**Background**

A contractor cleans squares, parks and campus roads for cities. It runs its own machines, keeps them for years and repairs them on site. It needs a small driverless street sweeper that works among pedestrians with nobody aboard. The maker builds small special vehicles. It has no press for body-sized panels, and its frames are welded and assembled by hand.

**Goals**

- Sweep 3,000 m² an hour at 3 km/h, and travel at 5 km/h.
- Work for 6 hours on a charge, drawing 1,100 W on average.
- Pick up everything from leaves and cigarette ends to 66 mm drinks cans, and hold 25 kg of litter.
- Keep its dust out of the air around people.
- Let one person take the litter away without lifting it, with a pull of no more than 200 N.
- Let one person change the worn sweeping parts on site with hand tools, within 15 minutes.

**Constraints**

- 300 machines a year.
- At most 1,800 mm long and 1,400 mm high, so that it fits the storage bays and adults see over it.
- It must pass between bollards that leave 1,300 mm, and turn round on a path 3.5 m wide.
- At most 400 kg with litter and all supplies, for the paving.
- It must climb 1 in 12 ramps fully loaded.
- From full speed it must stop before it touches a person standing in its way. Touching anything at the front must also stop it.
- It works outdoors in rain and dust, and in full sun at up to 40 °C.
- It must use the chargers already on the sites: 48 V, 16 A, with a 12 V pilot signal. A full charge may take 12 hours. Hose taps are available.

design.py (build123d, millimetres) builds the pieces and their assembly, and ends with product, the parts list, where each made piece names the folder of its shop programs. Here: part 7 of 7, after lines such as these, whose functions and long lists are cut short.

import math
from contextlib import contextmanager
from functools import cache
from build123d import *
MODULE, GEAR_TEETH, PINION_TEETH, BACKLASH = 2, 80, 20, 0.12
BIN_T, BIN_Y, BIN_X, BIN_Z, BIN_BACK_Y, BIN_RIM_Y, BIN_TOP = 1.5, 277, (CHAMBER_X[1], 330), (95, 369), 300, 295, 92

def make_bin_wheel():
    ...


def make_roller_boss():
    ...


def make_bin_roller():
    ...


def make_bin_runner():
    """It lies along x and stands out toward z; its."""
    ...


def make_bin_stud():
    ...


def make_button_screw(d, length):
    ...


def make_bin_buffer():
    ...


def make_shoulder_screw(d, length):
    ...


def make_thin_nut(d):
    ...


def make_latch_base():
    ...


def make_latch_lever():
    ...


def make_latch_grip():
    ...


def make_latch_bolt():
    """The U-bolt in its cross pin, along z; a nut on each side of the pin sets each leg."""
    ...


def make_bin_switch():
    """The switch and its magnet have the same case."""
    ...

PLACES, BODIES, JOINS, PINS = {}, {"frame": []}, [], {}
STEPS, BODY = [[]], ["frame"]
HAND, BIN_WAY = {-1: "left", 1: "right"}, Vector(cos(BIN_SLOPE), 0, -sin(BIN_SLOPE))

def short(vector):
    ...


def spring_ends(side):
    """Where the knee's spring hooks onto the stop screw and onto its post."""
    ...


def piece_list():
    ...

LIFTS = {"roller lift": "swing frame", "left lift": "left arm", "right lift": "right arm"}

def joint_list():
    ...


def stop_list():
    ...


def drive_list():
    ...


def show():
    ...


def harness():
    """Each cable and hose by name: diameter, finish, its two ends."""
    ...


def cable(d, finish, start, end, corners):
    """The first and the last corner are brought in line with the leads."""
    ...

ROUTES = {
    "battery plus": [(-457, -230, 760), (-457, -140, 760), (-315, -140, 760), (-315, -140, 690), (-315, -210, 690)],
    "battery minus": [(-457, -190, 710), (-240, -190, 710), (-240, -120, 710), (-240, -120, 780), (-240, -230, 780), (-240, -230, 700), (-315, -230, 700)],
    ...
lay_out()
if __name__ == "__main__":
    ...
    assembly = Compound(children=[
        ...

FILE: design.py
        *[at * make_roller_boss() for at in PLACES["Roller boss"]],  # Roller boss
        *[at * make_thin_nut(6) for at in PLACES["Thin nut M6"]],  # Thin nut M6
        *[at * make_bin_buffer() for at in PLACES["Bin buffer"]],  # Bin buffer
        PLACES["Bin magnet"][0] * make_bin_switch(),  # Bin magnet-1
        *[at * make_bin_wheel() for at in PLACES["Bin wheel"]],  # Bin wheel
        *[at * make_bin_roller() for at in PLACES["Bin roller"]],  # Bin roller
        *[at * make_shoulder_screw(8, 12) for at in PLACES["Shoulder screw 8x12"]],  # Shoulder screw 8x12
        *[at * make_bin_runner() for at in PLACES["Bin runner"]],  # Bin runner
        *[at * make_button_screw(6, 20) for at in PLACES["Button screw M6x20"]],  # Button screw M6x20
        *[at * make_bin_stud() for at in PLACES["Bin stud"]],  # Bin stud
        PLACES["Latch base"][0] * make_latch_base(),  # Latch base-1
        PLACES["Latch lever"][0] * make_latch_lever(),  # Latch lever-1
        PLACES["Latch grip"][0] * make_latch_grip(),  # Latch grip-1
        PLACES["Latch bolt"][0] * make_latch_bolt(),  # Latch bolt-1
        *[at * make_button_screw(5, 8) for at in PLACES["Button screw M5x8"]],  # Button screw M5x8
    ])
    product = {
        "name": "Driverless street sweeper",
        "yearly": 300,
        "pieces": piece_list(),
        "bodies": BODIES,
        "joins": JOINS,
        "joints": joint_list(),
        "stops": stop_list(),
        "springs": [{"copy": f"Knee spring-{n}", "from": [f"{hand} arm", short(spring_ends(side)[0])], "to": [f"{hand} head", short(spring_ends(side)[1])]} for n, (side, hand) in enumerate(HAND.items(), 1)],
        "loops": [{"between": [f"{name} rod", f"{name} pin"], "at": short(PINS[name][1]), "axis": [0, 1, 0]} for name in LIFTS],
        "couples": [{"follows": "servo", "drive": "steering", "ratio": -GEAR_TEETH / PINION_TEETH, "between": ["Steering pinion-1", "Steering gear-1"]},
                    {"follows": "roller motor", "drive": "roller", "between": ["Small pulley-1", "Large pulley-1"], "belt": "Belt-1"}],
        "drives": drive_list(),
        "rolls": {"along": [-1, 0, 0], "wheels": [["traction", "Drive wheel-1"], ["left wheel", "Rear tyre-1"], ["right wheel", "Rear tyre-2"]], "driven_by": "traction"},
        "tools": [{"on": "Bin floor-1", "at": [40, 0, BIN_Z[0] + BIN_T], "payload_kg": 25}],
        "carries": [{"on": ["Bin floor-1"], "newtons": 250}],
        "spec": {"grams": 270000, "volts": 48, "watts": 1100, "run_hours": 6},
        # Mean draw in work, at the battery: 24 V rail 520 W, 12 V rail 160 W, roller 300 W, traction and steering 120 W. Nine tenths of 7.7 kWh last 6.3 hours
        # Rails; all share the battery's minus
        #   48 V, 80 A: battery -> fuse box (main fuse) -> 10 A to the 12 V converter, and through both contactors -> 30, 10, 20 and 40 A, slow, to
        #     the traction, steering and roller drivers and the 24 V converter. The precharge unit fills their capacitors through 22 ohm (2.2 A) before the second contactor closes
        #   Charging, 16 A: socket (25 A) -> "charger" -> charge relay -> "charge fuse" -> 20 A in the fuse box
        #   Pilot, 12 V 0.2 A from the charger: the socket's two pilot pins -> "charge pilot", 2 x 0.5 mm2 -> the charge relay's coil. Nothing else closes the relay, so the open socket is dead
        #   24 V, 50 A: 24 V converter -> auxiliary driver, a fuse to each channel; 20 A in work, 43 A with every peak at once
        #   12 V, 20 A: 12 V converter, switched on by the key ("key switch") -> a fuse each to computer, controller board, safety relay, sonar interface and blower
        #   Battery leads 16 mm2, contactor leads 10 mm2, the 24 V converter's leads 2 x 6 mm2, traction supply and charger 2 x 4 mm2, roller supply 2 x 2.5 mm2, the others 2 x 1.5 mm2 or less
        # Loads: driver or input; cable; current, and its peak for seconds
        #   drive motor: traction driver; "drive motor", 3 x 2.5 mm2; 20 A, 43 A. Its brake and Hall encoder: the same driver; "drive brake and encoder"; 1 A
        #   steering servo: steering driver; "servo", 4 x 0.75 mm2; 5 A, 13 A. Its encoder and the kingpin's: the same driver; "servo encoder", "steering encoder"
        #   roller motor: roller driver; "roller motor", 3 x 1.5 mm2 and Hall leads; 12 A, 25 A
        #   side brushes 5 A, 10 A each; fan 10 A; shaker 2 A, 4 A: auxiliary driver; "left brush", "right brush", "fan", "shaker"
        #   three lifts 3 A each, and their potentiometers: auxiliary driver; "... lift", five cores
        #   pump 2 A, valve 0.5 A, horn 1 A, red lamp 0.5 A, six lamps 0.25 A each: controller board's outputs; "pump", "valve", "horn", "...lamp". Level switch: its input
        #   cooling blower 2.5 A: 12 V converter, by its own thermostat; "blower". Its 100 m3/h carry 230 W of losses and 200 W of sun away at 13 K
        #   safety scanner 0.5 A: safety relay; "scanner", six cores: supply, two outputs, two field selects. Battery's charge, current and temperature: computer's second CAN port; "battery data"
        #   lidar, six cameras, display, router, navigation unit: computer's powered ports; cables of those names. Ten sonars: sonar interface
        #   CAN, a twisted pair and ground, in one line: computer (120 ohm) - controller board - sonar interface - traction, steering, roller and auxiliary driver (120 ohm); "bus to ..."
        # Stop: "stop button", "safety edge", "bin switch" and "charge interlock" (two channels each) and the board's "enable" -> safety relay -> "contactor coil", "precharge coil" and
        #   "second coil", which also bring the mirror contacts back, and "torque off". The contactors cut every drive but the pump, and the drive wheel's spring brake closes;
        #   a welded contact bars the reset. "stop state" tells the board.
        # Protective stop: "scanner" -> safety relay -> "torque off" alone, seven cores: two each for torque off, forward barred and the driver's creep signal, and their common.
        #   The brake closes; the contactors stay shut, so steering and lifts still work. At rest the torque returns with forward barred, and the machine can back off;
        #   forward is freed 2 s after the field is clear
        # Speed: the traction driver holds 1.39 m/s as a safe limit, and 0.3 m/s backward, in creep, and whenever the steering driver's safe angle ("bus to steering") is over
        #   10 degrees. Up to that angle the flanks stay off the ground beside the brushes that lies behind the fields, which only sonars, cameras and lidar watch
        # Fields: the wide one holds until the computer asks the traction driver for creep, at a wall, planter or bollard; the driver's creep signal then selects the narrow one
        #   through the safety relay. Both end 100 degrees each side of straight ahead, short of the brushes over their whole lift (104), the guard's arms (119) and the steered tyre (135)
        #   wide: 600 ahead of the edge and 770 to each side, 200 beyond the brushes' rims; from 1.39 m/s the stop takes 450 mm (0.12 s, then 3.4 m/s2)
        #   narrow: 200 ahead of the edge and 500 to each side, 70 inside the brushes' rims; from 0.3 m/s the stop takes 50 mm. The edge is the last resort
        "cables": [cable(*run, ROUTES[name]) for name, run in harness().items()],
        "order": STEPS[0],
        "show": show()}
